Our customers stack bags and cartons on pallets by hand at the end of their packing lines, and cannot find people for it.
We want to offer them a floor-mounted palletizing robot arm that runs from our existing control cabinet.

1. It carries 25 kg, gripper included, at 1,885 mm from its turning axis. The load's inertia about the gripper's axis is up to 1.3 kg m².
2. The load stays level in every position, also when the power fails.
3. At 1,300 mm radius the gripper's mounting face works from 300 to 1,200 mm above the floor. The arm swings at least 150° each way, and the gripper turns 300° each way.
4. Speeds: 150°/s for swinging and for each driven arm joint, 300°/s for the gripper.
5. It repeats a position within 0.2 mm.
6. The arm weighs no more than 275 kg, and no part of it rises above 1,800 mm at work.
7. If the control fails, mechanical end stops catch the loaded arm from full speed.
8. It works at 0 to 45 °C, in dust and hose water, to IP56.
9. It bolts to our floor plates: four M16 on a 335 mm square, and two 12 mm dowels at opposite corners of 260 x 340 mm. It takes our grippers: 110 mm pilot, eight M6 on a 98 mm circle, and a 5 mm dowel on that circle.
10. The cabinet has four servo drives, three-phase 220 V, and two size 10B plugs. The gripper needs 15 signal lines and two 8 mm air lines, led from the foot to the wrist.
11. We will build 300 a year. The aim is a factory cost of 9,000 euros without the cabinet.
12. We are a machine builder with a foundry nearby. Tooling must pay for itself at this volume, and we cannot grind gear teeth.

**Design reasoning**

**What the load asks of the joints**

I call the axes J1 (swing), J2 (shoulder), J3 (elbow) and J4 (gripper). The reach divides into 210 mm from J1 to J2, a 790 mm lower arm, a 770 mm forearm and 115 mm from the wrist pivot to J4.

The load only moves parallel to itself, so it acts on J2 at the wrist pivot: 25 x 9.81 x 1.56 = 383 N m. With the arm's own weight I estimate 942 N m at full stretch. Each kilogram at the wrist costs J2 another 15 N m.

**Four drives and a level load**

| Choice | Taken | Rejected, and why |
|---|---|---|
| Levelling | two parallelograms of rods | A driven wrist needs a fifth drive. The cabinet has four, the cost aim has no room for another, and level would depend on power |
| Forearm drive | motor and reducer at the elbow | With a turret motor and drive rod, the rod's parallelogram lies flat at full stretch. Stopping 30° short costs 1,560 x (1 − cos 15°) = 53 mm of reach. The elbow motor costs J2 6.6 x 9.81 x 0.79 = 51 N m |
| Weight balance | none | A spring adds parts, and by my estimate J2 just holds the arm without one. If the measurement of point 1 shows more than 982 N m, it needs one after all |
| J1 motor | 102 mm off the axis, through gears | A motor on the axis blocks the cables' way |

A post on the turret, the rear rod, the bell crank and the lower arm form the first parallelogram. The crank, upper rod, wrist housing and forearm form the second. The lower arm stands to one side, so forearm and load stay in J1's plane.

A parallelogram loses its lever as it flattens. With J2 fully back, the rear one is still 18° from flat. The controller keeps the forearm between 15° above and 75° below level, which leaves the upper one 16°.

**Motors and reducers**

Motor torque is rated torque x ratio x 0.85, or 0.79 at J1, whose gears add their own loss.

| Axis | Needed | Motor gives | Reducer rated | Motor speed at full axis speed |
|---|---|---|---|---|
| J1 | about 200 kg m², estimated; 2,450 N m peak reaches 172°/s in 0.25 s | 9.55 x 119.4 x 0.79 = 901 N m | 980 N m | 3,420 rpm |
| J2 | 942 N m to hold | 9.55 x 121 x 0.85 = 982 N m | 1,225 N m | 3,470 rpm |
| J3 | 33 kg x 9.81 x 0.77 = 249 N m, plus the forearm | 6.37 x 105 x 0.85 = 569 N m | 412 N m | 3,710 rpm |
| J4 | 1.3 kg m² x 48 rad/s² = 62 N m | 1.27 x 81 x 0.85 = 87 N m | 63 N m | 4,725 rpm |

The motors allow 5,000 rpm. J2's brake holds 16 x 121 = 1,936 N m, twice the weight's torque. J1 to J3 use cycloidal reducers whose angular-contact bearings also carry the joints. J4 is a strain-wave unit with a crossed roller bearing.

**Rods that keep their length**

The worst rod load comes when J3 pushes the forearm against its upper stop with J2 fully back: 1,029 N m / (322 x sin 18°) = 10.3 kN. The tube is 22.2 mm across with a 3.2 mm wall. Over 790 mm it buckles at π² x 210,000 x 8,860 / 790² = 29 kN.

A rod of the wrong length would tilt the load. The eyes are therefore bored to their centres after welding, and turn on taper roller bearings shimmed free of play.

**Stops that must take the arm's energy**

At 172°/s the stretched arm holds ½ x 137 x 3.0² = 617 J, with the inertia estimated. At the back stop it holds about 300 J. A polyurethane pad there has some 10 mm of stroke. At 36 kN, with force rising evenly, it takes about 180 J.

J2 therefore gets steel cups that fold up at about 36 kN. The back one is 26 mm long and takes about 500 J; the front one is 50 mm long and takes about 1 kJ. At the back, though, the rear rod has room for only 5° past the stop, so 36 kN x 11 mm = 400 J can be used. That leaves about 100 J for the drive's push of point 7. At the front, the falling arm's weight adds up to 942 N m x 29 / 127 = 215 J to the 617 J, which leaves about 200 J for that push.

J1 and J3 have polyurethane pads. They are meant for the drive's peak torque only, not for a full-speed hit. Before release, J1 needs crush buffers for ½ x 200 x 3.0² = 900 J each way; the 20° it swings beyond the brief can give them room. Their force must suit J1's lugs, and also J2's and J3's bearings, which the stretched arm then loads sideways. J3 needs buffers too, for an energy still to be worked out, and the upper one must not load the rear rod beyond the 10.3 kN for which the post's foot is sized, or the post needs a stronger foot.

**Iron near the shoulder, aluminium beyond the elbow**

J2 has only 40 N m in hand. An iron forearm with the same walls would weigh 2.6 times as much, so forearm and wrist housing are aluminium. The lower arm carries the stop fingers, which I estimate at 230 MPa when a buffer peaks at 46 kN. That needs ductile iron of a grade such as EN-GJS-500-7, which yields at about 320 MPa; the grade must still be named in the model.

| Pieces | Material | Process, and what it asks |
|---|---|---|
| Base, turret, post, lower arm, bell crank | ductile iron | sand cast, milled; 1.2° draft, cores for hollows |
| Forearm, wrist housing | aluminium A356 | sand cast, milled |
| Rod eyes; tubes | cast steel; S235 | investment cast; sawn; welded together |
| Pivot pins, elbow stub, wrist shaft and spacers | 42CrMo4 | turned, running seats ground |
| Centre gear, pinion | 16MnCr5 | hobbed, case-hardened, flanks ground outside |
| Tool flange | C45 | turned, drilled |
| Turret cover | ABS | vacuum formed over one raised tool |
| Flat covers and plates | steel, aluminium | laser cut |
| J2 buffers; stop pads | S235; polyurethane | turned; milled from plate |

At 300 a year, I expect sand patterns, a wax mould for the rod eye, one forming tool and two steel-rule cutters for foam gaskets to be repaid, but not die-casting dies. One rod eye serves four places, and J1 and J2 share a 3 kW motor.

**Cables through a turning foot**

The trunk is 23 mm across and rises through a 50.8 mm bore on J1's axis. About 390 mm of it twists freely, so 170° of swing gives 436° per metre. The cables are chosen for 500. A conduit leads from the turret into the hollow lower arm, and a second, 960 mm long, loops round the elbow. The forearm has its own harness, which unplugs at the elbow cover.

Motors, reducers, bearings, seals, sockets and glands are bought.

**Building and servicing it**

1. Screw the J1 reducer under the turret, lower both onto the base, and screw the reducer down from below.
2. Fit the J1 motor, then the J2 reducer and motor.
3. Fit the lower arm with its buffers, then the forearm with its drive.
4. Fit the wrist, post, rods and crank.
5. Pull in the harnesses, fill the reducers with grease and close the covers; J1's grease ports lie under the turret cover.

A 5 mm pin that enters both links sets the zeros of J1 to J3; two notches set J4. A crushed buffer comes off with one M4 screw. The encoder cell is changed through a small door in the connector plate.

**Check against the brief**

1. Reach: met, 210 + 790 + 770 + 115 = 1,885 mm. Payload: to be confirmed by measuring J2's torque at full stretch; it has an estimated 4% in hand, which must also carry the bracket of point 10. Load inertia: met; J4's rated torque reaches 300°/s in 0.11 s.
2. Level: met by the linkage, with or without power.
3. Heights: met; at 1,300 mm radius the flange reaches from the floor to about 1,370 mm. Swing ±170°, of which J1's buffers may take up to 20°, and gripper ±360°: met.
4. Speeds: met, at 172, 172, 212 and 350°/s.
5. Repeatability: to be tested.
6. Mass: met, 245 kg. Height: met; the wrist's rod eye reaches 490 + 790 + 199 + 118 + 31 = 1,628 mm.
7. End stops: missed at J1 and J3, which rely on the controller to brake from full speed. J4 has no end stop. J2's buffers are sized for it, but their force is still to be tested. They also count on the drive tripping, as there is no overtravel switch. Before release, switches at each stop of J1 to J3 must cut the drives. J2's and J3's stops lie only about 1° past their ranges, some 5 ms at full speed, so their buffers must also take the drives' push until the cut. Does the buyer want a stop at J4 too, where 600° of turn needs one that trails along?
8. Temperature and IP56: to be tested.
9. Floor plate and gripper patterns: met, with four 18 mm holes on a 335 mm square and two 12 H8 holes at opposite corners of 260 x 340 mm; and with a 110 mm pilot, eight M6 and a 5 H7 hole on a 98 mm circle.
10. Cabinet: met, if its stop circuit can take in the switches of point 7; the signal plug has four free contacts for them. Signal and air lines: missed by a little; they end at a plate on the forearm, 188 mm short of the wrist pivot, and so far the gripper's own leads must bridge the rest. Before release, the lines must be led on to a bracket on the wrist housing, at 15 N m on J2 per kilogram. The air hoses twist more than the usual 250° per metre, so their life is to be tested. Before release, a hose made for 436° per metre must be found, as the 170 / 250 = 0.68 m that a usual one needs doesn't fit between the bottom cover and the turret cover.
11. Cost: not costed; all pieces and the assembly must be priced against the 9,000 euros before release. Four drives, shared parts and sand patterns serve it.
12. Tooling: not costed; its share in each arm is still to be worked out. Besides drilling and welding jigs, it is kept to patterns, one wax mould, one forming tool and two foam cutters. Gear grinding: met, as the flanks are ground outside.

One more risk is open. J1's bearing is rated for a 2,450 N m moment. J2's 2,900 N m peak exceeds that briefly, and a buffer hit, which can peak at 46 kN x 0.127 m = 5.8 kN m, exceeds it further. The hit also loads J2's own bearings sideways with nearly all of the 46 kN. The supplier must confirm the momentary ratings of both before release. If they don't cover the hit, J2 needs longer buffers that fold at less force, and gives up a few degrees at the back for them.

None of the changes that this text still asks for is in the model yet: it still has only pads at J1 and J3, and lacks the overtravel switches, the wrist bracket with its lines and the hose made for the twist.

design.py (build123d, millimetres) builds the pieces and their assembly, and ends with product, the parts list, where each made piece names the folder of its shop programs. Part 1 of 4:

FILE: design.py
"""Four-axis palletizing robot, 25 kg at 1885 mm, with two levelling parallelograms."""

import functools
import math
from typing import NamedTuple

from build123d import *


class Holes(NamedTuple):
    """Like holes in a face whose z points out of the metal."""
    name: str
    face: Plane
    points: list
    d: float
    depth: float
    kind: str = "drill"  # or "tap", "ream"
    through: bool = True
    sink: float = 0  # diameter of a 90 degree countersink
    fine: float = 0  # pitch, where it isn't the coarse one

    @property
    def pitch(self):
        return self.fine or {3: 0.5, 4: 0.7, 5: 0.8, 6: 1, 8: 1.25, 10: 1.5, 12: 1.75}[self.d]

    def places(self, lift=0):
        return [self.face.location * Pos(x, y, lift) for x, y in self.points]


class Bore(NamedTuple):
    """A machined round seat in a face whose z points out of the metal."""
    name: str
    face: Plane
    d: float
    depth: float
    lead: float = 0  # chamfer at the mouth
    points: list = [(0, 0)]
    start: float = 0  # depth at which it begins, under a wider seat
    slope: float = 45  # of the chamfer, from the axis


class Rim(NamedTuple):
    """The chamfered edge of a round boss's machined face, whose z points out of the metal."""
    name: str
    face: Plane
    r: float
    arc: tuple = (0, 360)  # as far as it stands free


class Pad(NamedTuple):
    """A stop's polyurethane buffer."""
    length: float
    width: float
    thickness: float
    screws: list

    def taps(self, place):
        return Holes("pad screws", Plane(place), self.screws, 4, 9.5, "tap", False)


def polar(r, angle, about=(0, 0)):
    return about[0] + r * math.cos(math.radians(angle)), about[1] + r * math.sin(math.radians(angle))


def beside(r, angle, offset):
    """A point to the left of a ray."""
    return polar(offset, angle + 90, polar(r, angle))


def circle(d, count, start=0, about=(0, 0)):
    return [polar(d / 2, start + 360 * k / count, about) for k in range(count)]


def groups(d, spread):
    """Three like groups of holes, as the posts of a cycloidal reducer's carrier have them."""
    return [polar(d / 2, post + a) for post in (0, 120, 240) for a in spread]


def corners(length, width, about=(0, 0)):
    return [(about[0] + i * length / 2, about[1] + j * width / 2) for i, j in ((-1, -1), (1, -1), (1, 1), (-1, 1))]


def both_sides(half):
    return half + [(p[0], -p[1], *p[2:]) for p in reversed(half)]


def up(z, x=0, y=0):
    return Plane((x, y, z), (1, 0, 0), (0, 0, 1))


def down(z, x=0, y=0):
    return Plane((x, y, z), (1, 0, 0), (0, 0, -1))


def near(y, x=0, z=0):
    return Plane((x, y, z), (1, 0, 0), (0, -1, 0))


def far(y, x=0, z=0):
    return Plane((x, y, z), (1, 0, 0), (0, 1, 0))


def radial(r, angle, z, about=(0, 0)):
    return Plane((*polar(r, angle, about), z), (0, 0, 1), polar(1, angle))


def flank(x, y, z, root, way):
    """A place on the drafted flank of a lug, which is at y where the lug begins and faces this way along y; its own y points to the lug's tip."""
    return Pos(x, y - way * abs(z - root) * LEAN, z) * Rot(way * (math.copysign(DRAFT, z - root) - 90), 0, 180 * (way * (z - root) > 0))


# ---- Skeleton. The links lie in their own XY plane, x along the link, z toward the side of the rods.
SHOULDER = (210, 490)
LOWER_ARM, FOREARM, WRIST_REACH, FLANGE_DROP = 790, 770, 115, 73
LOWER_ANGLE, FORE_ANGLE = 105, 14.5
REAR_LINK, FRONT_LINK = polar(322, 27), polar(230, 31)  # the short sides of the two parallelograms
ELBOW = polar(LOWER_ARM, LOWER_ANGLE, SHOULDER)
WRIST = polar(FOREARM, FORE_ANGLE, ELBOW)
POST_PIN = (SHOULDER[0] - REAR_LINK[0], SHOULDER[1] + REAR_LINK[1])
REAR_ROD_Z, UPPER_ROD_Z = 205, 84  # planes of the rods
DRAFT = 1.2
LEAN = math.tan(math.radians(DRAFT))
PILOT_PLAY = 0.04  # comes off each spigot
H8 = 0.04  # what the seats over 100 mm, which are milled, are cut over size, within H8
SEAL_LEAD = dict(lead=0.6, slope=30)  # at the mouth by which a lip seal is pressed in
EDGE_BREAK, CAST_EDGE = 0.5, 1.5  # where a hand meets an edge: the chamfer of a cut one, and the radius of a cast one

# ---- Stops. Each is met just outside its axis's range, face on face, on a pad or buffer; after a hit that is renewed and the lugs are inspected.
# J1 and J3 have polyurethane pads (70 Shore D, 95 Shore A) with two sunk shoulder screws, and the controller's limits brake them from full speed.
# J2 has steel crush buffers, cups whose wall folds up and stops the loaded arm from full speed
J1_STOP_AT, J2_STOPS_AT = 171, (136, -1)  # the lower arm above the horizontal
FOLD_STOP_AT, LEVEL_STOP_AT = -75.7, 16.5  # the forearm from square to the lower arm, and above the horizontal
ROOT_SCREWS = [(-7, -11), (7, -11)]  # below the part that is struck
J1_PAD, J3_PAD = Pad(28, 36, 8, ROOT_SCREWS), Pad(28, 36, 18, ROOT_SCREWS)
BACK_BUFFER_L, FRONT_BUFFER_L = 26, 50  # rated 500 J and 1050 J at 36 kN: the arm meets the back stop folded, and the front one stretched
BUFFER_D, BUFFER_WALL, BUFFER_FLOOR = 24, 1.8, 4
BUFFER_TAPER = (0.4, 11)  # off the radius, and length: the first fold starts at the mouth, without a peak of force
BUFFER_HOLE = Holes("screw", down(0), [(0, 0)], 4.5, BUFFER_FLOOR)
SCREW_SHOULDER = 6  # the shoulder screws of pads and foam gaskets are tightened metal on metal
ZERO_PIN = 5  # each of J1 to J3 is at its zero when a pin of this size enters both links; J4, when its two notches are in line
J2_ZERO, J3_ZERO = (135, 32), (110, 136.5)  # radius and angle on the lower arm


# ---- Bought drives
class Motor(NamedTuple):
    frame: float
    pilot: float
    pilot_length: float
    bolts: float  # bolt circle
    screw: float
    flange: float
    shaft: float
    shaft_length: float
    collar: float  # from the flange to the shaft's shoulder
    key: float
    rotor: float
    stator_end: float
    brake_end: float
    length: float
    socket: float


class Reducer(NamedTuple):
    outside: float
    pilot: float
    back: float
    seat: float
    flange: float
    case_points: list
    case_screw: float
    carrier: float
    carrier_points: list
    motor_face: float


BIG_MOTOR = Motor(120, 110, 7, 145, 8, 12, 22, 35, 8, 6, 68, 108, 146, 172, 23)
ELBOW_MOTOR = Motor(100, 95, 7, 115, 8, 10, 19, 35, 8, 6, 56, 106, 140, 164, 17)  # spigot and bolt circle of IEC 60072-1's flange FF115
WRIST_MOTOR = Motor(60, 50, 7, 70, 5, 7, 14, 35, 14, 5, 32, 77, 105, 125, 12)
J2_REDUCER = Reducer(221, 182, -14, 14, 22, circle(202, 16, 11.25), 10, 160, groups(125, (-32, -16, 0, 16, 32)) + groups(93, (-21, 21)), -42)
J3_REDUCER = Reducer(159, 130, -2, 22, 18, circle(146, 16, 11.25), 6, 110, groups(76, (-28, 0, 28)), -44)
CARRIER_FACE, CASE_FRONT = 62, 53
J1_OUTSIDE, J1_PILOT, J1_CARRIER = 250, 210, 199
J1_SEAT, J1_FLANGE, J1_TOP = 66, (100, 122), 138
J1_CASE_POINTS, J1_CARRIER_POINTS = circle(233, 14), groups(142, (-22, 0, 22))
J1_CARRIER_TAPS = Holes("carrier screws", down(J1_SEAT), J1_CARRIER_POINTS, 12, 23, "tap", False)
J1_BEARING, J1_CASE_LOW, MAIN_BEARING = 190, 77, (10, 12)
SEAL_SEAT, SEAL_PLAY, LIP_PRESS = 8, 0.5, 2.2  # each output seal stands clear of its bearing and the carrier's flange; its free lips are smaller than their track
J1_BEARINGS_Z = (J1_CASE_LOW + SEAL_SEAT, J1_TOP - MAIN_BEARING[1])
J1_DRAIN_R, J1_DRAIN_ANGLE, J1_CARRIER_RING = 49, 60, 112
J1_OPENINGS = ((53, J1_TOP, 108), (J1_DRAIN_R, 118, J1_SEAT))  # radius, top and foot: the carrier's grease openings pass outside its bearing seat and step in to the drain
J1_INPUT, J1_INPUT_FLOOR = 73, 90  # the carrier's bore, in which the input shaft runs free
J1_RATIO, J2_RATIO, J3_RATIO, J4_RATIO = 36.75, 121, 105, 80
MODULE, WHEEL_TEETH, PINION_TEETH, BACKLASH = 1.5, 104, 32, 0.08
GEAR_CENTRES = MODULE * (WHEEL_TEETH + PINION_TEETH) / 2
GEAR_Z, GEAR_ROOM_TOP, J1_MOTOR_Z = 152, 175, 198
GEAR_BEARING, GEAR_BALLS = (70, 90, 10), (5, 27)  # 6814
LOWER_BEARING_Z = J1_TOP - GEAR_BEARING[2]  # the centre gear runs between a bearing in the turret and this one in the J1 carrier
J4_OUTSIDE, J4_OUTPUT, J4_OUTPUT_RING = 110, 85, 66
J4_MOTOR_Z, J4_SEAT, J4_RING, J4_FACE = -6, -23, -43, -56

# ---- Base
FOOT, FOOT_T, EAR_R, FOOT_RELIEF, FOOT_SPOT = 390, 22, 21, 216, 1.5
DRUM_R, DRUM_TOP = 184, 191
DRUM_BORE_R, WELL_R = 168, 173  # under and over the deck
BOX_BACK, BOX_LOW, BOX_TOP, BOX_EDGE = -296, 10, 146, 7
BOX_PLAN = [(-120, 116), (-184, 116, 30), (-222, 161, 30), (-320, 161)]
BOX_ROOM = [(-150, 106), (-189, 106, 20), (-227, 151, 20), (-284, 151, 6)]
DECK, DECK_UNDER, COVER_SEAT, BOX_PASSAGE = (48, 64), 46, 11, 76
PANEL = Plane((BOX_BACK, 0, (BOX_LOW + BOX_TOP) / 2), (0, -1, 0), (-1, 0, 0))
PANEL_SIZE, PANEL_WINDOW = (316, 134), (278, 100)
ANCHORS, EARS = corners(335, 335), corners(300, 404)
EARTH_POINT = (-115, 170)
J1_LUG, J1_LUG_X, J1_LUG_ROOT, J1_STOP_R, J1_WEDGE_LOW = (48, 24), -193, BOX_TOP - 6, 200, 171
J1_PAD_Z = DRUM_TOP - J1_PAD.width / 2
J1_PAD_FACE = J1_LUG[1] / 2 - (J1_WEDGE_LOW - J1_LUG_ROOT) * LEAN + J1_PAD.thickness
J1_PAD_TAPS = Holes("pad screws", near(-J1_LUG[1] / 2, -J1_STOP_R, J1_PAD_Z), J1_PAD.screws, 4, J1_LUG[1], "tap")
ZERO_GROOVE_X, ZERO_GROOVE_DEPTH = (-222, -205), 5
BASE_UNDER_BORES = [Bore("bottom cover seat", down(0), 368, COVER_SEAT), Bore("sleeve pilot", down(DECK_UNDER), 64, J1_SEAT - DECK_UNDER),
                    Bore("O-ring seat", down(DECK_UNDER), 67.2, 2.4, 0.5)]
BASE_TOP_BORES = [Bore("carrier seat", up(J1_SEAT + 6), J1_CARRIER + H8, 6, 0.5), Bore("anchor spot faces", up(FOOT_T), 38, FOOT_SPOT, EDGE_BREAK, ANCHORS),
                  Bore("earth spot face", up(FOOT_T), 24, FOOT_SPOT, 1, [EARTH_POINT])]
J1_CARRIER_HOLES = Holes("carrier screws", down(DECK_UNDER), J1_CARRIER_POINTS, 13.5, J1_SEAT - DECK_UNDER)
SLEEVE_TAPS = Holes("sleeve screws", down(DECK_UNDER), circle(78, 4, 45), 5, 10, "tap", False)
BOTTOM_TAPS = Holes("bottom cover screws", down(COVER_SEAT), circle(350, 12, 15), 4, 9.5, "tap", False)
PANEL_TAPS = Holes("connector plate screws", PANEL, corners(298, 116) + corners(170, 116) + [(0, -58), (0, 58)], 5, 9, "tap", False)
BASE_CLIP_TAP = Holes("cable clip screw", Plane((-190, -25, 53), (0, 0, 1), (-1, 1, 0)), [(0, 0)], 6, 11, "tap", False)  # reached through the connector window
DECK_CLIP_TAP = Holes("cable clip screw", Plane(Rot(0, 0, -11) * down(36, -110, -18).location * Rot(0, 0, 90)), [(0, 0)], 6, 11, "tap", False)  # aims the trunk between the carrier's screws
EARTH_TAP = Holes("earth screw", up(FOOT_T - FOOT_SPOT), [EARTH_POINT], 8, FOOT_T, "tap", sink=9)
BOND_TAP = Holes("earth wire screw", Plane((-188, 40, 105), PANEL.x_dir, PANEL.z_dir), [(0, 0)], 6, 11, "tap", False)
BOND_SPOT = Bore("earth wire spot face", BOND_TAP.face.offset(2), 20, 2)  # left bare
WELL_DRAIN = Holes("drain", far(DRUM_R, 0, DECK[1] + 3), [(0, 0)], 6, 22, through=False, sink=10)
FOOT_DRAIN = Holes("cable space drain", far(FOOT / 2, 70, 14), [(0, 0)], 10, 10, "tap", False, fine=1)
J1_DRAIN = Holes("J1 grease drain", radial(DRUM_R, J1_DRAIN_ANGLE, sum(DECK) / 2), [(0, 0)], 14, 14, "tap", False, 17.5, 1.5)  # under the reducer
BASE_WAYS = [Holes("drain way", FOOT_DRAIN.face, FOOT_DRAIN.points, 4, 45), Holes("grease way", J1_DRAIN.face, [(0, 0)], 12, DRUM_R - J1_DRAIN_R + 3, through=False),
             Holes("grease way", up(J1_SEAT), [polar(J1_DRAIN_R, J1_DRAIN_ANGLE)], 10, 9, through=False)]
BASE_HOLES = [Holes("M16 anchors", up(FOOT_T - FOOT_SPOT), ANCHORS, 18, FOOT_T - FOOT_SPOT, sink=19), Holes("lifting threads", up(FOOT_T), EARS, 12, FOOT_T, "tap", sink=13),
              Holes("12 H8 dowels", up(FOOT_T), [(-130, -170), (130, 170)], 12, FOOT_T, "ream", sink=13),
              J1_CARRIER_HOLES, SLEEVE_TAPS, BOTTOM_TAPS, PANEL_TAPS, BASE_CLIP_TAP, DECK_CLIP_TAP, J1_PAD_TAPS, EARTH_TAP, BOND_TAP, WELL_DRAIN, FOOT_DRAIN, J1_DRAIN, *BASE_WAYS]

# ---- Turret: a bowl that flares forward, cut back by a shoulder. Rows: z, back, front, near, far
BOWL = [(194, -180, 180, -180, 180), (222, -188, 199, -185, 185), (255, -196, 226, -192, 192), (300, -201, 260, -199, 199), (350, -201, 294, -201, 201), (400, -201, 314, -201, 201)]
SHOULDER_ROWS = [(205, -700, 330, -240, 260), (222, -700, 296, -190, 245), (245, -700, 268, -158, 232), (280, -700, 246, -143, 224), (320, -700, 217, -134, 214),
                 (352, -700, 187, -116, 196), (374, -700, 158, -88, 170), (385, -700, 128, -58, 140)]
SHOULDER_CREST, TURRET_WALL = 20, 10
UPRIGHT_R, UPRIGHT_Z, UPRIGHT_TOE = 122, (-38, 11), (236, 266)
TURRET_HUB = [(0, J1_FLANGE[1]), (138, J1_FLANGE[1]), (140, 168), (170, 177), (170, 193), (179, 194.5), (0, 194.5)]
GEAR_ROOM_R, J1_MOTOR_SEAT = J1_PILOT / 2 - 4, (136, 130, 26)
LUG_REACH, ZERO_LUG_LOW = 216, 195  # J1's stop lug in front and its zero lug behind
RIM_TILT = 5
RIM = up(315).rotated((0, -RIM_TILT, 0))
COVER_R, COVER_FRONT, COVER_NEAR, COVER_WALL = 198, 78, -119, 2.7
RIM_LEDGE, RIM_FRONT, RIM_RAISED = 18, 82, 1.5  # the machined seat stands a little over the cast face round it
RIM_T, RIM_BOSS_R, RIM_BOSS_DEPTH = 9, 4.5, 13  # the ledge is as thick as the wall that feeds it, with a boss under each screw
COVER_ROOF, COVER_LIP = [(-205, 20), (-69, 67), (90, 62)], 1
CABLE_BOX = [(-140, 222, 5), (-6, 222, 5), (-5, 241, 5), (-35, 306, 5), (-140, 306, 5)]
CABLE_BOX_ROOM = [(-131, 231, 14), (-11, 231, 12), (-37, 288, 14), (-131, 288, 14)]
CABLE_BOX_FACE, POST_SEAT, POST_FOOT_X, POST_PLAN = 225, 308, -90, (66, 96, 4)
OUTLET_RISE, OUTLET_SPLAY = 40, 30  # the conduit leaves away from the arm, so that its slack bows out sideways
OUTLET = Plane(Pos(-6, -194, 281) * Rot(0, -OUTLET_RISE, -OUTLET_SPLAY) * Plane.YZ.location)
OUTLET_SPOT = Bore("the conduit gland's seat", OUTLET.offset(8), 50, 8)
J2_GLAND_FACE = up(387, 112, 118)
J2_GLAND_RIM = Rim("the J2 gland's seat", J2_GLAND_FACE, 17)
GLAND_RING_T, GLAND_GAP = 1.5, 1.2  # the sealing ring under a gland, free and squeezed
PILLAR = up(258, -150, -12)
MAST_FACE = Plane(Rot(0, 0, 70) * Pos(-14, 82, J1_MOTOR_Z))  # the harness bracket holds the trunk's bow close under the cover
MAST_TAPS = Holes("harness bracket screws", MAST_FACE, [(-22, 0), (-38, 0)], 6, 13, "tap", False)
STOP_R, STOP_SIZE, STOP_Z = 127, (28, 32), (-26, 57)  # the blocks are sized for the buffers' force
STOP_ANGLES, STOP_WAYS, STOP_BACK = (181, -67), (1, -1), 22  # each block stands back from a ray through its buffer
J2_NEAR, J2_FAR = near(-J2_REDUCER.seat, *SHOULDER), far(-J2_REDUCER.motor_face, *SHOULDER)
J1_MOTOR_FACE = up(J1_MOTOR_Z, 0, GEAR_CENTRES)
TURRET_BORES = [Bore("J1 case pilot", down(J1_FLANGE[1]), J1_PILOT + H8, 19, 1), Bore("J1 motor pilot", J1_MOTOR_FACE, BIG_MOTOR.pilot + H8, 8),
                Bore("pinion pocket", J1_MOTOR_FACE, 56, 48, start=8), Bore("gear bearing seat", down(GEAR_ROOM_TOP), GEAR_BEARING[1], GEAR_BEARING[2] + 0.5, 1),
                Bore("sleeve seal seat", down(GEAR_ROOM_TOP + GEAR_BEARING[2] + 0.5), 80, 8.5, **SEAL_LEAD), Bore("sleeve passage", down(GEAR_ROOM_TOP), 68, J1_MOTOR_Z - GEAR_ROOM_TOP, start=19),
                Bore("J2 case pilot", J2_NEAR, J2_REDUCER.pilot + H8, 31, 1), Bore("J2 motor pilot", J2_FAR, BIG_MOTOR.pilot + H8, 25, 1)]
J1_CASE_TAPS = Holes("J1 case screws", down(J1_FLANGE[1]), J1_CASE_POINTS, 10, 20.5, "tap", False)
J1_MOTOR_TAPS = Holes("J1 motor screws", J1_MOTOR_FACE, circle(BIG_MOTOR.bolts, 4, 45), 8, 15, "tap", False)
J2_CASE_TAPS = Holes("J2 case screws", J2_NEAR, J2_REDUCER.case_points, 10, 21, "tap", False)
J2_MOTOR_TAPS = Holes("J2 motor screws", J2_FAR, circle(BIG_MOTOR.bolts, 4, 45), 8, 15, "tap", False)
COVER_TAPS = Holes("cover screws", RIM, [(-178, -62), (-58, -110), (50, -109), (70, 22), (44, 184), (-72, 175), (-178, 62)], 4, 9.5, "tap", False)
COVER_NOTCH_WAYS = (199, 270, 270, 0, 77, 112, 161)
COVER_HOLES = Holes("screws", up(COVER_WALL), COVER_TAPS.points, 6, COVER_WALL)
FOAM_T = 5  # the screws' shoulders leave the foam squeezed by a third
FOAM_GAP = SCREW_SHOULDER - COVER_WALL
LID_TAPS = Holes("lid screws", near(-CABLE_BOX_FACE), [(-133, 229), (-13, 229), (-40, 299), (-133, 299)], 4, 9, "tap", False)
POST_TAPS = Holes("post screws", up(POST_SEAT, POST_FOOT_X, -175), [(x, y) for y in (-38, -19, 37) for x in (-22, 22)], 10, 21, "tap")
POST_DOWELS = Holes("post dowels", POST_TAPS.face, [(-22, 9), (22, 9)], 6, 9, "ream", False, 6.8)
J1_GREASE = Holes("J1 grease port and vent", up(J1_MOTOR_Z), [polar(54, 170), polar(54, -35)], 10, 26, "tap", fine=1)
J2_DRAIN = Holes("J2 grease drain and vent", J2_FAR, [(0, 71), (0, -71)], 10, 25, "tap", fine=1)
FLOOR_DRAINS = Holes("motor room drains", up(J1_MOTOR_Z - 2), [polar(150, 150), polar(150, 210)], 10, 27, "tap", fine=1)  # into the base's well
TURRET_ZEROS = [Holes("J1 zero pin", down(ZERO_LUG_LOW, -209), [(0, 0)], ZERO_PIN, 22, "ream", sink=6),
                Holes("J2 zero pin", far(14, *SHOULDER), [polar(J2_ZERO[0], -J2_ZERO[1] - 90)], ZERO_PIN, 20, "ream", sink=6)]
PILLAR_TAP = Holes("cable clip screw", PILLAR, [(0, 0)], 6, 12, "tap", False)
TURRET_HOLES = [J1_CASE_TAPS, J1_MOTOR_TAPS, J2_CASE_TAPS, J2_MOTOR_TAPS, COVER_TAPS, LID_TAPS, POST_TAPS, J1_GREASE, J2_DRAIN, FLOOR_DRAINS, *TURRET_ZEROS, PILLAR_TAP, MAST_TAPS,
                Holes("conduit fitting", OUTLET, [(0, 0)], 32, 14, "tap", False, fine=1.5), Holes("cable way", OUTLET, [(0, 0)], 30.5, 44),
                Holes("J2 cable gland", J2_GLAND_FACE, [(0, 0)], 25, 53, "tap", fine=1.5)]

# ---- Rod joints: the pin stands in a boss, and the rod's eye turns on it
EYE_R, EYE_W, EYE_GAP, BOSS_W, PIN_SEAT = 31, 38, 2, 24, 35
SOCKET_END, SOCKET_DEPTH, ROD_D, ROD_WALL = 76, 30, 25.4 * 7 / 8, 25.4 / 8  # cold-drawn 7/8 x 1/8 inch tube, 22.23 to 22.33 by ASTM A513
TUBE_START = SOCKET_END - SOCKET_DEPTH + 2  # short of the socket's floor, so that the welding jig sets the centres
BOSS_FACE = EYE_W / 2 + EYE_GAP  # from the rod's plane
EYE_BORES = [Bore("bearing seat", up(EYE_W / 2), 40, 30.5, 0.5), Bore("seal seat", up(EYE_W / 2), 35, EYE_W, start=30.5)]
EYE_MOUTH = Bore("seal seat", down(-EYE_W / 2), EYE_BORES[1].d, 2, **SEAL_LEAD)
EYE_TAPS = Holes("cap screws", up(EYE_W / 2), circle(52, 6, 30), 3, 7.5, "tap", False)
EYE_SOCKET = Holes("tube socket", Plane.YZ.offset(SOCKET_END), [(0, 0)], 22.5, SOCKET_DEPTH, through=False)

# ---- Post, about its pin
POST_Z = (REAR_ROD_Z - BOSS_FACE - BOSS_W, REAR_ROD_Z - BOSS_FACE)
POST_FOOT = (POST_FOOT_X - POST_PIN[0], POST_SEAT - POST_PIN[1])
POST_FOOT_T, POST_HALF, POST_RIB_TOP = 14, (32, 28), -70  # the foot and its screws are sized for J3's peak on the level stop
POST_FRONT, POST_BACK = 10, (22, 10)  # from the parting; the back thickens toward the foot
POST_SOLE = Plane((*POST_FOOT, -POST_TAPS.face.origin.Y), (1, 0, 0), (0, 1, 0))
POST_BORES = [Bore("pin seat", up(POST_Z[1]), PIN_SEAT, BOSS_W, 0.5)]
POST_RIMS = [Rim("the boss", face, EYE_R + 0.5 - BOSS_W / 2 * LEAN, arc) for face, arc in ((down(POST_Z[0]), (-200, 20)), (up(POST_Z[1]), (0, 360)))]
POST_HOLES = [Holes("foot screws", POST_SOLE.offset(POST_FOOT_T), POST_TAPS.points, 11, POST_FOOT_T),
              Holes("dowels", Plane(POST_SOLE.location * Rot(180, 0, 0)), [(x, -y) for x, y in POST_DOWELS.points], 6, 10, "ream", False, 6.8)]

# ---- Lower arm. Rows: x, front edge, back edge, inner face, outer face
HUB_R, HEAD_R, ARM_PARTING, ARM_WALL = 101, 86, 76, 8
ARM_ROWS = [(0, -101, 101, 60, 112), (80, -92, 97, 60, 128), (160, -76, 94, 60, 147), (240, -63, 92, 60, 156), (340, -52, 92, 60, 158), (450, -44, 93, 60, 158),
            (550, -45, 95, 60, 156), (630, -54, 95, 60, 147), (710, -70, 92, 60, 126), (790, -86, 86, 60, 108)]
ARM_FULLNESS = (3.2, 7)
ARM_INNER, ARM_FLOOR, ARM_SPOT = 56, 84, 82
ARM_REST = 19  # the stop fingers and the conduit's boss end in one plane, on which the arm rests in its fixture
HUB_SCOOP, HEAD_SCOOP = [(0, 0, 88), (172, 9, 43)], [(LOWER_ARM, 0, 74), (648, 20, 40)]
ARM_PADS = [(264, 17, 56, 159), (566, 23, 56, 159), (668, 21, 72, 89)]  # x, y, length, top
FINGER_ROOT = 66
BACK_FACE, FRONT_FACE = (STOP_SIZE[1] / 2 - STOP_BACK + length - FINGER_ROOT * LEAN for length in (BACK_BUFFER_L, FRONT_BUFFER_L))  # of each finger, from its ray
BACK_STOP, FRONT_STOP = (block - arm for block, arm in zip(STOP_ANGLES, J2_STOPS_AT))  # where the arm sees each block as they meet
LUG_Z, FINGER_FILLET, BUFFER_Z = (62, 86), 5, 36
ARM_LUGS = [([(42, 80), (114, 31), (147, 63), (138, 86), (110, 91), (110, 117, 4), (80, 117, 4)], [(*beside(r, BACK_STOP, -BACK_FACE - back), 2) for r, back in ((113, 0), (141, 0), (141, 34), (113, 34))]),
            ([beside(85, FRONT_STOP, FRONT_FACE - 9), (*beside(143, FRONT_STOP, FRONT_FACE - 9), 4), (*beside(143, FRONT_STOP, FRONT_FACE + 3), 10), polar(150, -29), polar(110, -20)],
             [(*beside(r, FRONT_STOP, FRONT_FACE + back), 2) for r, back in ((108, 0), (141, 0), (123, 38), (97, 38))])]  # root and finger of each J2 stop; the front one and its buffer stand a little past the upright
BUFFER_SEATS = [Rot(0, 0, ray) * flank(STOP_R, -way * face, BUFFER_Z, FINGER_ROOT, way) for ray, way, face in zip((BACK_STOP, FRONT_STOP), STOP_WAYS, (BACK_FACE, FRONT_FACE))]
BUFFER_TAPS = [Holes("buffer screw", Plane(seat), BUFFER_HOLE.points, 4, 9.5, "tap", False) for seat in BUFFER_SEATS]
FOLD_LUG = (36, 30, 4)  # on the inner face
FOLD_FACE = Pos(LOWER_ARM, 0) * Rot(0, 0, FOLD_STOP_AT - 90) * Pos(162, -53.5) * Rot(0, 0, 11.5) * Pos(0, FINGER_ROOT * LEAN - J3_PAD.thickness)  # along the folded forearm's underside
FOLD_PAD_SEAT = FOLD_FACE * flank(0, 0, ARM_REST + J3_PAD.width / 2, FINGER_ROOT, 1)
ARM_GATE_FACE = far(114)
ARM_OUTLET_TURN = 23.5
ARM_OUTLET = Plane(Pos(325, 55, 36) * Rot(0, 0, ARM_OUTLET_TURN) * Rot(0, -56, 0) * Rot(180, 0, 0))
ARM_INNER_BORES = [Bore("J2 carrier seat", down(ARM_INNER), J2_REDUCER.carrier + H8, CARRIER_FACE - ARM_INNER, 0.5),
                   Bore("J3 carrier seat", down(ARM_INNER, LOWER_ARM), J3_REDUCER.carrier + H8, CARRIER_FACE - ARM_INNER, 0.5)]
STUB_SEAT = Bore("stub seat", up(ARM_FLOOR + 2, LOWER_ARM), 126 + H8, ARM_FLOOR + 2 - ARM_SPOT, 0.5)
J2_GREASE = Holes("J2 grease port", up(ARM_SPOT), [(-45, 0)], 10, ARM_SPOT - CARRIER_FACE, "tap", fine=1)
HUB_SPOT = Bore("plug spot face", up(ARM_FLOOR), 22, ARM_FLOOR - ARM_SPOT, EDGE_BREAK, J2_GREASE.points)
HUB_HOLES = Holes("J2 carrier screws", up(ARM_SPOT), J2_REDUCER.carrier_points, 11, ARM_SPOT - CARRIER_FACE)
HEAD_HOLES = Holes("J3 carrier screws", up(ARM_SPOT, LOWER_ARM), J3_REDUCER.carrier_points, 11, ARM_SPOT - CARRIER_FACE)
STUB_TAPS = Holes("stub screws", up(ARM_SPOT, LOWER_ARM), circle(110, 6), 8, 13, "tap", False)
J3_PORT = Holes("J3 grease port", radial(HEAD_R + 1, 47, 72, (LOWER_ARM, 0)), [(0, 0)], 10, 12, "tap", False, fine=1)
J3_GREASE_POCKET = Bore("J3 grease pocket", down(CARRIER_FACE, LOWER_ARM), 24, 12)
ARM_BOND_TAP = Holes("earth wire screw", up(ARM_FLOOR + 2, 204, 2), [(0, 0)], 6, 11, "tap", False)
ARM_BOND_SPOT = Bore("earth wire spot face", ARM_BOND_TAP.face.offset(2), 18, 2)  # left bare
ARM_ZEROS = [Holes("zero pin", down(ARM_REST, *point), [(0, 0)], ZERO_PIN, 12, "ream", False, 6) for point in (polar(*J2_ZERO), polar(*J3_ZERO, (LOWER_ARM, 0)))]
CLAMP_FACE, CLAMP_WIDTH, CLAMP_HEIGHT, CLAMP_SPAN = up(ARM_FLOOR, 147, 9), 66, 26, (64, 54)
CONDUIT_BLOCK, CABLE_BLOCK = (-14, 13), (-23, 14)  # the ends of each, from its screws
CLAMP_TAPS = Holes("clamp screws", CLAMP_FACE, corners(*CLAMP_SPAN), 6, ARM_FLOOR - ARM_ROWS[0][3], "tap")
CLAMP_HOLES = Holes("screws", up(CLAMP_HEIGHT), [(0, -CLAMP_SPAN[1] / 2), (0, CLAMP_SPAN[1] / 2)], 6.6, CLAMP_HEIGHT)
ARM_HOLES = [HUB_HOLES, HEAD_HOLES, STUB_TAPS, J2_GREASE, CLAMP_TAPS, Holes("conduit fitting", ARM_OUTLET, [(0, 0)], 32, 14, "tap", False, fine=1.5),
             Holes("cable way", ARM_OUTLET, [(0, 0)], 25, 88), J3_PORT, Holes("grease way", J3_PORT.face, [(0, 0)], 7, 80, through=False), ARM_BOND_TAP, *ARM_ZEROS,
             *BUFFER_TAPS, J3_PAD.taps(FOLD_PAD_SEAT),
             *[Holes("accessory threads", up(top, x, y), [(0, 10 - length / 2), (0, length / 2 - 10)], 5, 10, "tap", False, 6) for x, y, length, top in ARM_PADS],
             *[Holes("accessory thread", up(top, x, y), [(0, 0)], 10, 30, "tap", sink=11) for x, y, length, top in ARM_PADS]]

# ---- Bell crank, about the elbow. Its web slants from the rear rod's plane to the upper rod's
CRANK_REAR, CRANK_FRONT, CRANK_BOSS_R = (-REAR_LINK[0], REAR_LINK[1]), FRONT_LINK, 28
CRANK_REAR_Z, CRANK_FRONT_Z = REAR_ROD_Z + BOSS_FACE, UPPER_ROD_Z + BOSS_FACE
CRANK_HUB_R, CRANK_HUB_Z, CRANK_RING_R, CRANK_RING_Z, CRANK_T, CRANK_PARTING = 40, (116, 196), 64, (140, 170), 18, 162
CRANK_OUTLINE = [(-290, 127, 4), (0, -20, 10), (206, 99, 4), (198, 134, 4), (5, 135, 900), (-130, 143, 900), (-282, 168, 4)]
CRANK_WINDOWS = [[(-12, 11, 5), (-12, 107, 10), (-216, 124, 13)], [(18, 9, 5), (172, 112, 5), (18, 110, 10)]]
CRANK_BORES = [Bore("bearing seat", up(CRANK_HUB_Z[1]), 55, 70, 0.5), Bore("seal seat", up(CRANK_HUB_Z[1]), 48, 80, start=70),
               Bore("rear pin seat", up(CRANK_REAR_Z + BOSS_W, *CRANK_REAR), PIN_SEAT, BOSS_W), Bore("front pin seat", up(CRANK_FRONT_Z + BOSS_W, *CRANK_FRONT), PIN_SEAT, BOSS_W)]
CRANK_LEAD_INS = [Bore("seal seat", down(CRANK_HUB_Z[0]), CRANK_BORES[1].d, 2, **SEAL_LEAD), Bore("rear pin seat", down(CRANK_REAR_Z, *CRANK_REAR), PIN_SEAT, 1, 0.5),
                  Bore("front pin seat", down(CRANK_FRONT_Z, *CRANK_FRONT), PIN_SEAT, 1, 0.5)]
CRANK_RIM_R = CRANK_BOSS_R - BOSS_W / 2 * LEAN
CRANK_OUTER_RIMS = [Rim("the hub", CRANK_BORES[0].face, CRANK_HUB_R + 0.5 - (CRANK_HUB_Z[1] - CRANK_PARTING) * LEAN),
                    Rim("the rear boss", CRANK_BORES[2].face, CRANK_RIM_R), Rim("the front boss", CRANK_BORES[3].face, CRANK_RIM_R, (-100, 130))]
CRANK_INNER_RIMS = [Rim("the hub", CRANK_LEAD_INS[0].face, CRANK_HUB_R + 0.5 - (CRANK_PARTING - CRANK_HUB_Z[0]) * LEAN),
                    Rim("the rear boss", CRANK_LEAD_INS[1].face, CRANK_RIM_R, (80, 300)), Rim("the front boss", CRANK_LEAD_INS[2].face, CRANK_RIM_R, (-140, 140))]
LEVEL_LUG_X, LEVEL_FACE, LEVEL_LUG_Z, LEVEL_FINGER_Z = (151, 186), 50, (30, 98), (74, 136)  # the forearm's lug and the crank's finger, both behind the web
LEVEL_LUG = [(LEVEL_LUG_X[0], LEVEL_FACE, 4), (LEVEL_LUG_X[0], 30, 4), (LEVEL_LUG_X[1], 16, 4), (LEVEL_LUG_X[1], LEVEL_FACE, 4)]  # its back slants to clear the lower arm when folded
LEVEL_PAD_SEAT = flank(sum(LEVEL_LUG_X) / 2, LEVEL_FACE, LEVEL_LUG_Z[1] - J3_PAD.width / 2, LEVEL_LUG_Z[0], 1)
LEVEL_FINGER = [beside(r, LEVEL_STOP_AT, LEVEL_FACE + J3_PAD.thickness - (LEVEL_FINGER_Z[1] - LEVEL_LUG_Z[0]) * LEAN) for r in (150, 187)]
LEVEL_GUSSET = (34, 18, 2, (163, 122))  # ties the finger to the front boss
ROD_AT_STOP = J2_STOPS_AT[0] + 5 - 180  # the rear rod has room for 5 degrees past J2's back stop, for its buffer's stroke
CRANK_RELIEF = [(*CRANK_REAR, 22), (*polar(SOCKET_END - 4, ROD_AT_STOP, CRANK_REAR), 24)]
CAP_POINTS = circle(68, 4, 45)
NIPPLE_TAP = Holes("grease nipple", near(-CRANK_HUB_R - 0.5, 0, 175.5), [(0, 0)], 6, 6, "tap", False)
GUN_ROOM = 26  # a gutter in the ring leaves this diameter free round the nipple for a DIN 1283 grease gun's coupler
CRANK_GREASE_WAY = Holes("grease way", NIPPLE_TAP.face, [(0, 0)], 3, 15)
CRANK_TAPS = Holes("cap screws", up(CRANK_HUB_Z[1]).rotated((0, 0, 45)), CAP_POINTS, 4, 9.5, "tap", False)

# ---- Forearm. Rows: x, underside, top, far face, near face
ELBOW_R, ELBOW_Z, ELBOW_FLOOR, FORE_WALL, FORE_FULLNESS = 89, (-41, 46), -19, 7, (7, 7)
FORE_ROWS = [(15, -84, 80, -40, 43), (77, -74, 78, -40, 43), (128, -61, 76, -40, 43), (231, -41, 71, -41, 43), (334, -30, 67, -41, 42), (436, -23, 63, -41, 41),
             (539, -23, 59, -41, 41), (642, -30, 51, -42, 42), (705, -35, 45, -48, 48), (765, -37, 38, -55, 55)]
FORK_R, FORK_OUT, FORK_IN, FORK_ROOT = 43, 60, 28, 724
ACCESSORY_BOSS = (20, 30, 3, (124, 78))
SIDE_COVER, SIDE_WINDOW = (158, 60), (130, 34)
SIDE_FACES = [down(-45, 290, 17), down(-45, 582, 14)]
J3_FAR = down(J3_REDUCER.motor_face)
J3_RING_SEAT = Bore("J3 motor's O-ring seat", J3_FAR, ELBOW_MOTOR.pilot + 3.2, 2.4, 0.5)  # the ring lies round the motor's spigot
J3_PILOT_Z = J3_REDUCER.motor_face + J3_RING_SEAT.depth
FORE_BORES = [Bore("J3 case recess", up(ELBOW_Z[1]), 162, ELBOW_Z[1] - J3_REDUCER.seat), Bore("J3 case pilot", up(J3_REDUCER.seat), J3_REDUCER.pilot + H8, 27, 1),
              Bore("J3 motor pilot", down(J3_PILOT_Z), ELBOW_MOTOR.pilot, ELBOW_FLOOR - J3_PILOT_Z, 0.5), Bore("wrist bearing seats", up(FORK_OUT, FOREARM), 55, 2 * FORK_OUT, **SEAL_LEAD),
              Bore("far bearing's lead-in", down(-FORK_OUT, FOREARM), 55, 2, **SEAL_LEAD)]
J3_CASE_TAPS = Holes("J3 case screws", up(J3_REDUCER.seat), J3_REDUCER.case_points, 6, 14, "tap", False)
J3_MOTOR_TAPS = Holes("J3 motor screws", J3_FAR, circle(ELBOW_MOTOR.bolts, 4, 45), 8, 17, "tap", False)
J3_GREASE = Holes("J3 grease port and drain", J3_FAR, [(0, -57.5), (0, 57.5)], 10, 30, "tap", fine=1)
BRACKET_FACE = Plane((117, 68, J3_REDUCER.motor_face), polar(1, 115), (0, 0, -1))  # aims the conduit round the motor's end
BRACKET_TAPS, BRACKET_PAD = Holes("conduit bracket screws", BRACKET_FACE, [(-44, -18), (-44, 18)], 6, 13, "tap", False), (42, 56, 6, (-36, 0))
FORK_TAPS = [Holes("cap screws", face, CAP_POINTS, 4, 9.5, "tap", False) for face in (up(FORK_OUT, FOREARM), down(-FORK_OUT, FOREARM))]
FORK_RIMS = [Rim("the cheek", taps.face, FORK_R + 0.5 - FORK_OUT * LEAN) for taps in FORK_TAPS]
FORK_FIXTURE_HOLES = [Holes("cap screw holes, drilled on through", taps.face, CAP_POINTS[1:3], 3.3, FORK_OUT - FORK_IN) for taps in FORK_TAPS]
SIDE_TAPS = [Holes("side cover screws", face, corners(144, 44), 4, 8, "tap", False) for face in SIDE_FACES]
FORE_ZERO = Holes("J3 zero pin", up(14), [polar(J3_ZERO[0], J3_ZERO[1] + 90)], ZERO_PIN, 18, "ream", sink=6)
FORE_ZERO_MOUTH = Holes("J3 zero pin's lead-in", down(-4, *FORE_ZERO.points[0]), [(0, 0)], ZERO_PIN - 0.2, 1, sink=6)
FORE_HOLES = [J3_CASE_TAPS, J3_MOTOR_TAPS, J3_GREASE, FORE_ZERO_MOUTH, FORE_ZERO, BRACKET_TAPS, J3_PAD.taps(LEVEL_PAD_SEAT), *FORK_TAPS, *SIDE_TAPS]

# ---- Wrist housing, about its pivot, z up. The horn's rows: z, back, front, near, far, from J4
WRIST_R, WRIST_Z, TONGUE_R, TONGUE_HALF, MOTOR_WELL = 65, (-26, 33), 31, 25, 76
TONGUE_PLAN = [(-2 * TONGUE_R, TONGUE_HALF - 2), (48, TONGUE_HALF - 2, 40), (68, 44.5)]
HORN = [(-8, -52, 58, -56, 52), (12, -48, 68, -61, 48), (33, -30, 78, -63, 32), (46, 0, 86, -63, 10), (69, 26, 99, -63, -16), (95, 44, 108, -62, -33), (117, 60, 107, -60, -41)]
HORN_FACE = near(BOSS_FACE - UPPER_ROD_Z, *FRONT_LINK)
J4_MOTOR_FACE = up(J4_MOTOR_Z, WRIST_REACH)
WRIST_BORES = [Bore("reducer seat", down(WRIST_Z[0], WRIST_REACH), J4_OUTSIDE, J4_SEAT - WRIST_Z[0], 0.5), Bore("motor pilot", down(J4_SEAT, WRIST_REACH), WRIST_MOTOR.pilot, J4_MOTOR_Z - J4_SEAT),
               Bore("shaft seat", near(-TONGUE_HALF), 32, 2 * TONGUE_HALF, 0.5), Bore("pin seat", HORN_FACE, PIN_SEAT, BOSS_W, 0.5),
               Bore("pin plate seat", far(HORN_FACE.origin.Y + BOSS_W + 12, *FRONT_LINK), 48, 12)]
WRIST_RIMS = [Rim("the rim", WRIST_BORES[0].face, WRIST_R, (-140, 140)), Rim("the horn's boss", HORN_FACE, EYE_R - BOSS_W * LEAN)]
J4_RING_TAPS = Holes("reducer screws", down(J4_SEAT, WRIST_REACH), circle(102, 12, 15), 4, 11.5, "tap", False)
J4_MOTOR_TAPS = Holes("J4 motor screws", J4_MOTOR_FACE, circle(WRIST_MOTOR.bolts, 4, 45), 5, 10.5, "tap", False)
WRIST_CLIP_TAP = Holes("cable clip screw", far(68, WRIST_REACH, 12), [(0, 0)], 6, 12, "tap", False)
WRIST_DRAIN = Holes("drain", far(WRIST_R, WRIST_REACH - 18, J4_MOTOR_Z - 1), [(0, 0)], 4, 30, through=False)
J4_PORTS = [Holes("J4 grease port or vent", radial(WRIST_R, angle, -16, (WRIST_REACH, 0)), [(0, 0)], 10, 10, "tap", False, fine=1) for angle in (60, 120)]
J4_WAYS = [Holes("grease way", port.face, [(0, 0)], 5, WRIST_R - WRIST_MOTOR.pilot / 2 + 1) for port in J4_PORTS]
WRIST_NOTCH = Bore("zero mark", down(WRIST_Z[0], WRIST_REACH + WRIST_R + 1.3), 5.6, 8)  # over the flange's
WRIST_HOLES = [J4_RING_TAPS, J4_MOTOR_TAPS, WRIST_CLIP_TAP, WRIST_DRAIN, *J4_PORTS, *J4_WAYS]

BEARING_FIT = 0.007  # m5: on the radius of a seat that a bearing's cone is pressed on to
# Each seal's track begins with a cone of 20 to 25 degrees, whose nose is smaller than the free lip (DIN 3760)
SLEEVE_TRACK, PIN_TRACK, STUB_TRACK, WRIST_TRACK = 30, 12.5, 19, 20
SLEEVE = [(25.4, -5, 1.5), (44, -5, 0.5), (44, 0), (32 - PILOT_PLAY / 2, 0), (32 - PILOT_PLAY / 2, 18, 1), (SLEEVE_TRACK, 18), (SLEEVE_TRACK, 152), (SLEEVE_TRACK - 2.2, 158), (25.4, 158, 1.5)]
LINER_PRESS = 0.08
SLEEVE_HOLES = Holes("screws", down(SLEEVE[0][1]), SLEEVE_TAPS.points, 5.5, -SLEEVE[0][1])
WHEEL_W, WHEEL_BORE, PINION_W, PINION_L, PINION_RECESS = 14, 74, 16, 38, 10.5

WHEEL = [(WHEEL_BORE / 2, 0, 0.5), (MODULE * (WHEEL_TEETH / 2 + 1), 0), (MODULE * (WHEEL_TEETH / 2 + 1), WHEEL_W), (WHEEL_BORE / 2, WHEEL_W, 0.5)]
WHEEL_TAPS = Holes("centre gear screws", up(GEAR_Z), circle(87, 6), 5, 12, "tap")
PINION = [(15, 0, 0.5), (MODULE * (PINION_TEETH / 2 + 1), 0), (MODULE * (PINION_TEETH / 2 + 1), PINION_W), (19, PINION_W), (19, PINION_L, 0.5),
          (BIG_MOTOR.shaft / 2, PINION_L, 0.5), (BIG_MOTOR.shaft / 2, PINION_RECESS), (15, PINION_RECESS)]
EYE_SHOULDER, SMALL_T, LARGE_T = EYE_W / 2 - EYE_BORES[0].depth, 13.25, 17
PIN_END, PIN_SHOULDER, PIN_TIP, RETAINER_T, CAP_T = 0.5 - BOSS_FACE - BOSS_W, EYE_SHOULDER + 1.25, 13, 4.5, 4
PIN = [(0, PIN_END), (PIN_SEAT / 2 - 0.015, PIN_END, 1), (PIN_SEAT / 2 - 0.015, -BOSS_FACE), (21, -BOSS_FACE), (21, 1.5 - BOSS_FACE), (PIN_TRACK, 1.5 - BOSS_FACE),
       (PIN_TRACK, PIN_SHOULDER - 3), (PIN_TRACK - 1.3, PIN_SHOULDER), (8.5 + BEARING_FIT, PIN_SHOULDER), (8.5 + BEARING_FIT, PIN_TIP, 0.5), (0, PIN_TIP)]
PIN_TAPS = Holes("pin plate screws", down(PIN_END), circle(26, 6, 30), 4, 10, "tap", False)
PIN_CENTRE_TAP = Holes("retainer screw", up(PIN_TIP), [(0, 0)], 6, 13, "tap", False)
PIN_PLATE = [(0, 0), (23, 0), (23, CAP_T, 1), (0, CAP_T)]
PIN_RETAINER, STUB_RETAINER = ([(0, 0), (r, 0), (r, RETAINER_T, 0.5), (0, RETAINER_T)] for r in (11, 18))
SHIM_T = 0.5  # under each cap; picked from 0.1 to 1 so that the taper roller bearings run without play
EYE_CAP = [(0, 0), (16.5, 0), (16.5, SHIM_T - 4), (20 - PILOT_PLAY / 2, SHIM_T - 4, 0.5), (20 - PILOT_PLAY / 2, 0), (EYE_R, 0), (EYE_R, CAP_T, 1), (0, CAP_T)]
BEARING_CAP = [(0, 0), (23.5, 0), (23.5, SHIM_T - 6), (27.5 - PILOT_PLAY / 2, SHIM_T - 6, 0.5), (27.5 - PILOT_PLAY / 2, 0), (40, 0), (40, CAP_T, 1), (0, CAP_T)]
STUB_FLANGE, STUB_SHOULDER, STUB_TIP = 24, 44, 107.5
PIN_CLAMP, STUB_CLAMP = PIN_TIP + 0.75, STUB_TIP + 0.5  # where the retainers bear on the bearings' cones
STUB = [(0, 11), (47.5, 11), (47.5, 0), (63 - PILOT_PLAY / 2, 0, 0.5), (63 - PILOT_PLAY / 2, STUB_FLANGE, 2), (22, STUB_FLANGE), (22, 32, 1), (STUB_TRACK, 32),
        (STUB_TRACK, STUB_SHOULDER - 3.5), (STUB_TRACK - 1.6, STUB_SHOULDER), (15 + BEARING_FIT, STUB_SHOULDER), (15 + BEARING_FIT, STUB_TIP, 1), (0, STUB_TIP)]
STUB_CENTRE_TAP = Holes("retainer screw", up(STUB_TIP), [(0, 0)], 6, 13, "tap", False)
STUB_SPACER = [(15.1, 0, 0.5), (20, 0, 0.5), (20, 30, 0.5), (15.1, 30, 0.5)]
WRIST_SPACER = [(15.05, 0, 0.5), (WRIST_TRACK - 1.6, 0), (WRIST_TRACK, 3.5), (WRIST_TRACK, 12, 0.5), (15.05, 12, 0.5)]
WRIST_CLAMP = TONGUE_HALF + WRIST_SPACER[-1][1] + LARGE_T  # the two end screws draw the cones on, and clamp cones, spacers and tongue
SHAFT_END = WRIST_CLAMP - 0.5
WRIST_SHAFT = both_sides([(0, -SHAFT_END), (15 + BEARING_FIT, -SHAFT_END, 1), (15 + BEARING_FIT, -24), (15.99, -23)])  # slides into the tongue
SHAFT_TAPS = [Holes("retainer screw", face, [(0, 0)], 6, 16, "tap", False) for face in (up(SHAFT_END), down(-SHAFT_END))]
FLANGE_T = 20
TOOL_FLANGE = [(0, 6), (30, 6), (30, 0, 1.5), (55, 0, 0.5), (55, FLANGE_T, 0.5), (J4_OUTPUT / 2, FLANGE_T, 0.5), (J4_OUTPUT / 2, 17), (0, 17)]
J4_OUTPUT_TAPS = Holes("flange screws", down(J4_FACE), circle(77, 16, 11.25), 4, 10, "tap", False)
FLANGE_SINKS = Bore("screw counterbores", down(0), 8, 5, 0.3, J4_OUTPUT_TAPS.points)
FLANGE_HOLES = [Holes("flange screws", down(5), J4_OUTPUT_TAPS.points, 4.5, 12), Holes("tool threads", down(0), circle(98, 8, 22.5), 6, 12, "tap", False, 6.6),
                Holes("5 H7 dowel", down(0), [(49, 0)], 5, 9, "ream", False, 5.6)]
FLANGE_NOTCH = Bore("zero mark", down(0, 56.3), 5.6, FLANGE_T)
SINK = {3: 6.72, 4: 8.96, 6: 13.44}  # ISO 10642

# ---- Sheet, gaskets and the board
GASKET_T, LID_T, BOTTOM_T, DOOR_T, PLATE_T = 1, 1.9, 2.66, 3.04, 4.76
GASKET_GAP = 0.8 * GASKET_T  # as squeezed
PLATE_FACE = up(PLATE_T)
SOCKET_POINTS, DOOR_POINT, USER_POINT, TAB_POINT = [(-52, 3), (-114, 3)], (2, 0), (57, 18), (62, -26)
LEVER_PIVOT = (22, 13)
MODULE_PITCH = 14.7  # a size 10B frame takes three contact modules: J1, J2, and J3 with J4
POWER_PINS = {4: [(x, k * MODULE_PITCH) for k in (-1, 0, 1) for x in (-10, 0, 10)], 1.6: corners(10, 8, (0, MODULE_PITCH))}  # by diameter: 40 A and 10 A
SIGNAL_PINS = {2: [(6 * (i - 1.5), 6.75 * (j - 3.5)) for i in range(4) for j in range(8)]}
DOOR, DOOR_WINDOW, BOARD, BOARD_CORNER, STANDOFF = (50, 100), (39, 79), (34, 74, 1.6), 2, 8
SOCKET_TAPS = Holes("socket screws", PLATE_FACE, [p for centre in SOCKET_POINTS for p in corners(32, 83, centre)] + corners(32, 32, USER_POINT), 4, PLATE_T, "tap")  # size 10B housings
DOOR_TAPS = Holes("door screws", up(PLATE_T, *DOOR_POINT), corners(36, 89), 4, PLATE_T, "tap")
TAB_TAPS = Holes("earth tab screws", up(PLATE_T, *TAB_POINT), [(-4, -8), (-4, 8)], 4, PLATE_T, "tap")
AIR_TAPS = Holes("air fittings", PLATE_FACE, [(102, -26), (127, -26)], 16, PLATE_T, "tap", fine=1.5)
PLATE_BOND_TAP = Holes("earth wire screw", down(0, 110, 25), [(0, 0)], 6, PLATE_T, "tap")
BOARD_TAPS = Holes("standoffs", down(0), corners(25, 65), 3, DOOR_T, "tap")
CELL_X = -7.2
BOARD_HOLES = [Holes("screws", up(BOARD[2]), BOARD_TAPS.points, 3.2, BOARD[2]), Holes("cell holder", up(BOARD[2], CELL_X), [(6, 23.25), (-6, -23.25)], 2.6, BOARD[2])]
ELBOW_COVER_TAPS = [Holes("user socket", PLATE_FACE, [(51, 0)], 20, PLATE_T, "tap", fine=1.5),
                    Holes("air fittings and J4's sockets", PLATE_FACE, [(25 * k - 53, 0) for k in range(4)], 16, PLATE_T, "tap", fine=1.5)]
WRIST_COVER_TAPS = [Holes("user socket and gland", PLATE_FACE, [(-38, 0), (49, 0)], 20, PLATE_T, "tap", fine=1.5), Holes("air fittings", PLATE_FACE, [(-7, 0), (18, 0)], 16, PLATE_T, "tap", fine=1.5)]
TAB = dict(thickness=LID_T, radius=2, foot=30, leg=36, width=30)
BRACKET = dict(thickness=PLATE_T, radius=5, foot=56, leg=138, width=52, bend=120)
MAST = dict(thickness=PLATE_T, radius=5, foot=48, leg=148, width=30)
TAB_CORNER = 18
TAB_HOLES = [Holes("screws", up(LID_T, -TAB_CORNER), TAB_TAPS.points, 4.5, LID_T), Holes("earth bolt", Plane.YZ, [(0, 24)], 9, LID_T)]
BRACKET_HOLES = [Holes("screws", PLATE_FACE, BRACKET_TAPS.points, 6.6, PLATE_T),
                 Holes("conduit fitting", Plane.YZ.rotated((0, 90 - BRACKET["bend"], 0)), [(0, 112)], 32, PLATE_T, "tap", fine=1.5)]
MAST_HOLES = [Holes("screws", PLATE_FACE, MAST_TAPS.points, 6.6, PLATE_T), Holes("cable clip screw", Plane.YZ, [(-4, 139)], 6, PLATE_T, "tap")]
RATING_PLATE = (62, 88, 0.76)
CONDUIT_D, TRUNK_D, ARM_BUNDLE_D, WRIST_LEAD_D = 33.5, 23, 22, 10  # the conduit is the smallest that takes the screened cables
CONDUIT_GRIP, LUG_T, LOCK_WASHER_T, WASHER_T = 38, 0.8, 0.7, 1.6
BOOT_COLLAR, BOOT_BAND, BOOT_SQUEEZE, BAND_SQUEEZE = (CONDUIT_BLOCK[1], 16), (17, 24), 0.3, 0.6
RING_SINK = 0.8  # from a face to the middle of its O-ring
CLAMP_AXIS = CLAMP_HEIGHT + 2


class Bearing(NamedTuple):
    bore: float
    outside: float
    width: float
    cone: float
    cup: float
    roller: float
    rollers: int
    angle: float
    lean: float
    apex: float
    reach: float


SMALL_BEARING = Bearing(17, 40, SMALL_T, 12, 11, 5.4, 14, 13.134, 11.054, -66.056, 74.325)  # 30203
LARGE_BEARING = Bearing(30, 55, LARGE_T, 17, 13, 5.9, 19, 15.996, 14.064, -76.837, 87.448)  # 32006
SHAFT_SCREW, KEY_L = {22: 8, 19: 6, 14: 5}, 16  # DIN 332 centre threads by shaft size


# ---------------------------------------------------------------- features

def outline(points):
    """A face through corners (x, y) or (x, y, radius)."""
    flat = [p[:2] for p in points]
    if sum(a[0] * b[1] - b[0] * a[1] for a, b in zip(flat, flat[1:] + flat[:1])) < 0:
        flat.reverse()
    with BuildSketch(mode=Mode.PRIVATE) as sketch:
        Polygon(*flat, align=None)
        for x, y, r in (p for p in points if len(p) > 2):
            fillet(sketch.vertices().sort_by_distance((x, y, 0))[0], r)
    return sketch.sketch


def rectangle(length, width, r, about=(0, 0)):
    return outline([(*p, r) for p in corners(length, width, about)])


def disc(r, about=(0, 0)):
    return Face(Wire.make_circle(r, up(0, *about)))


def teardrop(big, small):
    """Two circles (x, y, r) and their common tangents."""
    way = math.degrees(math.atan2(small[1] - big[1], small[0] - big[0]))
    side = math.degrees(math.acos((big[2] - small[2]) / math.dist(big[:2], small[:2])))
    with BuildSketch(mode=Mode.PRIVATE) as sketch:
        with BuildLine():
            back = ThreePointArc(*[polar(big[2], way + a, big) for a in (side, 180, -side)])
            nose = ThreePointArc(*[polar(small[2], way + a, small) for a in (-side, 0, side)])
            Line(back @ 1, nose @ 0)
            Line(nose @ 1, back @ 0)
        make_face()
    return sketch.sketch


def broken(profile):
    """The corners of a profile; a third number is a chamfer."""
    points = []
    for before, p, after in zip(profile[-1:] + profile, profile, profile[1:] + profile[:1]):
        points += [tuple(p[i] + (q[i] - p[i]) * p[2] / math.dist(p[:2], q[:2]) for i in (0, 1)) for q in (before, after)] if len(p) > 2 else [p]
    return points


def half_section(profile):
    """The sketch to revolve about z, from corners (radius, z)."""
    with BuildSketch(Plane.XZ, mode=Mode.PRIVATE) as sketch:
        Polygon(*broken(profile), align=None)
    return sketch.sketch


def turned(profile):
    with BuildPart(mode=Mode.PRIVATE) as body:
        revolve(half_section(profile), Axis.Z)
    return body.part


def drafted(face, z0, z1, parting=None, edges=(0, 0), draft=DRAFT):
    """A cast prism from z0 to z1 that is widest at the parting (z0, if none is named); edges: the radii at its two ends."""
    parting = z0 if parting is None else parting
    rim, halves = face.face().outer_wire(), []
    for height, r, flip in ((parting - z0, edges[0], True), (z1 - parting, edges[1], False)):
        if height > 0:
            half = Solid.make_loft([rim, Pos(0, 0, height) * rim.offset_2d(-height * math.tan(math.radians(draft)), Kind.INTERSECTION)], ruled=True)
            if r:
                half = half.fillet(r, half.faces().sort_by(Axis.Z)[-1].edges())
            halves.append(Pos(0, 0, parting) * (half.mirror(Plane.XY) if flip else half))
    return halves[0].fuse(halves[1]) if len(halves) > 1 else halves[0]


def cove(seam, face, wall, leg):
    """A foundry fillet along the seam where a flat wall with this normal stands on a curved face."""
    sections = []
    for p in (seam @ (0.03 + 0.94 * k / 8) for k in range(9)):
        n = face.normal_at(p)
        rise, run = (n - wall * n.dot(wall)).normalized(), (wall - n * wall.dot(n)).normalized()
        top, toe, root = p + rise * leg - wall * 0.5, p + run * leg - n * 0.8, p - (n + wall) * 2
        sections.append(Wire([Edge.make_three_point_arc(top, p + (rise + run) * 0.3 * leg, toe), Edge.make_line(toe, root), Edge.make_line(root, top)]))
    return Solid.make_loft(sections)
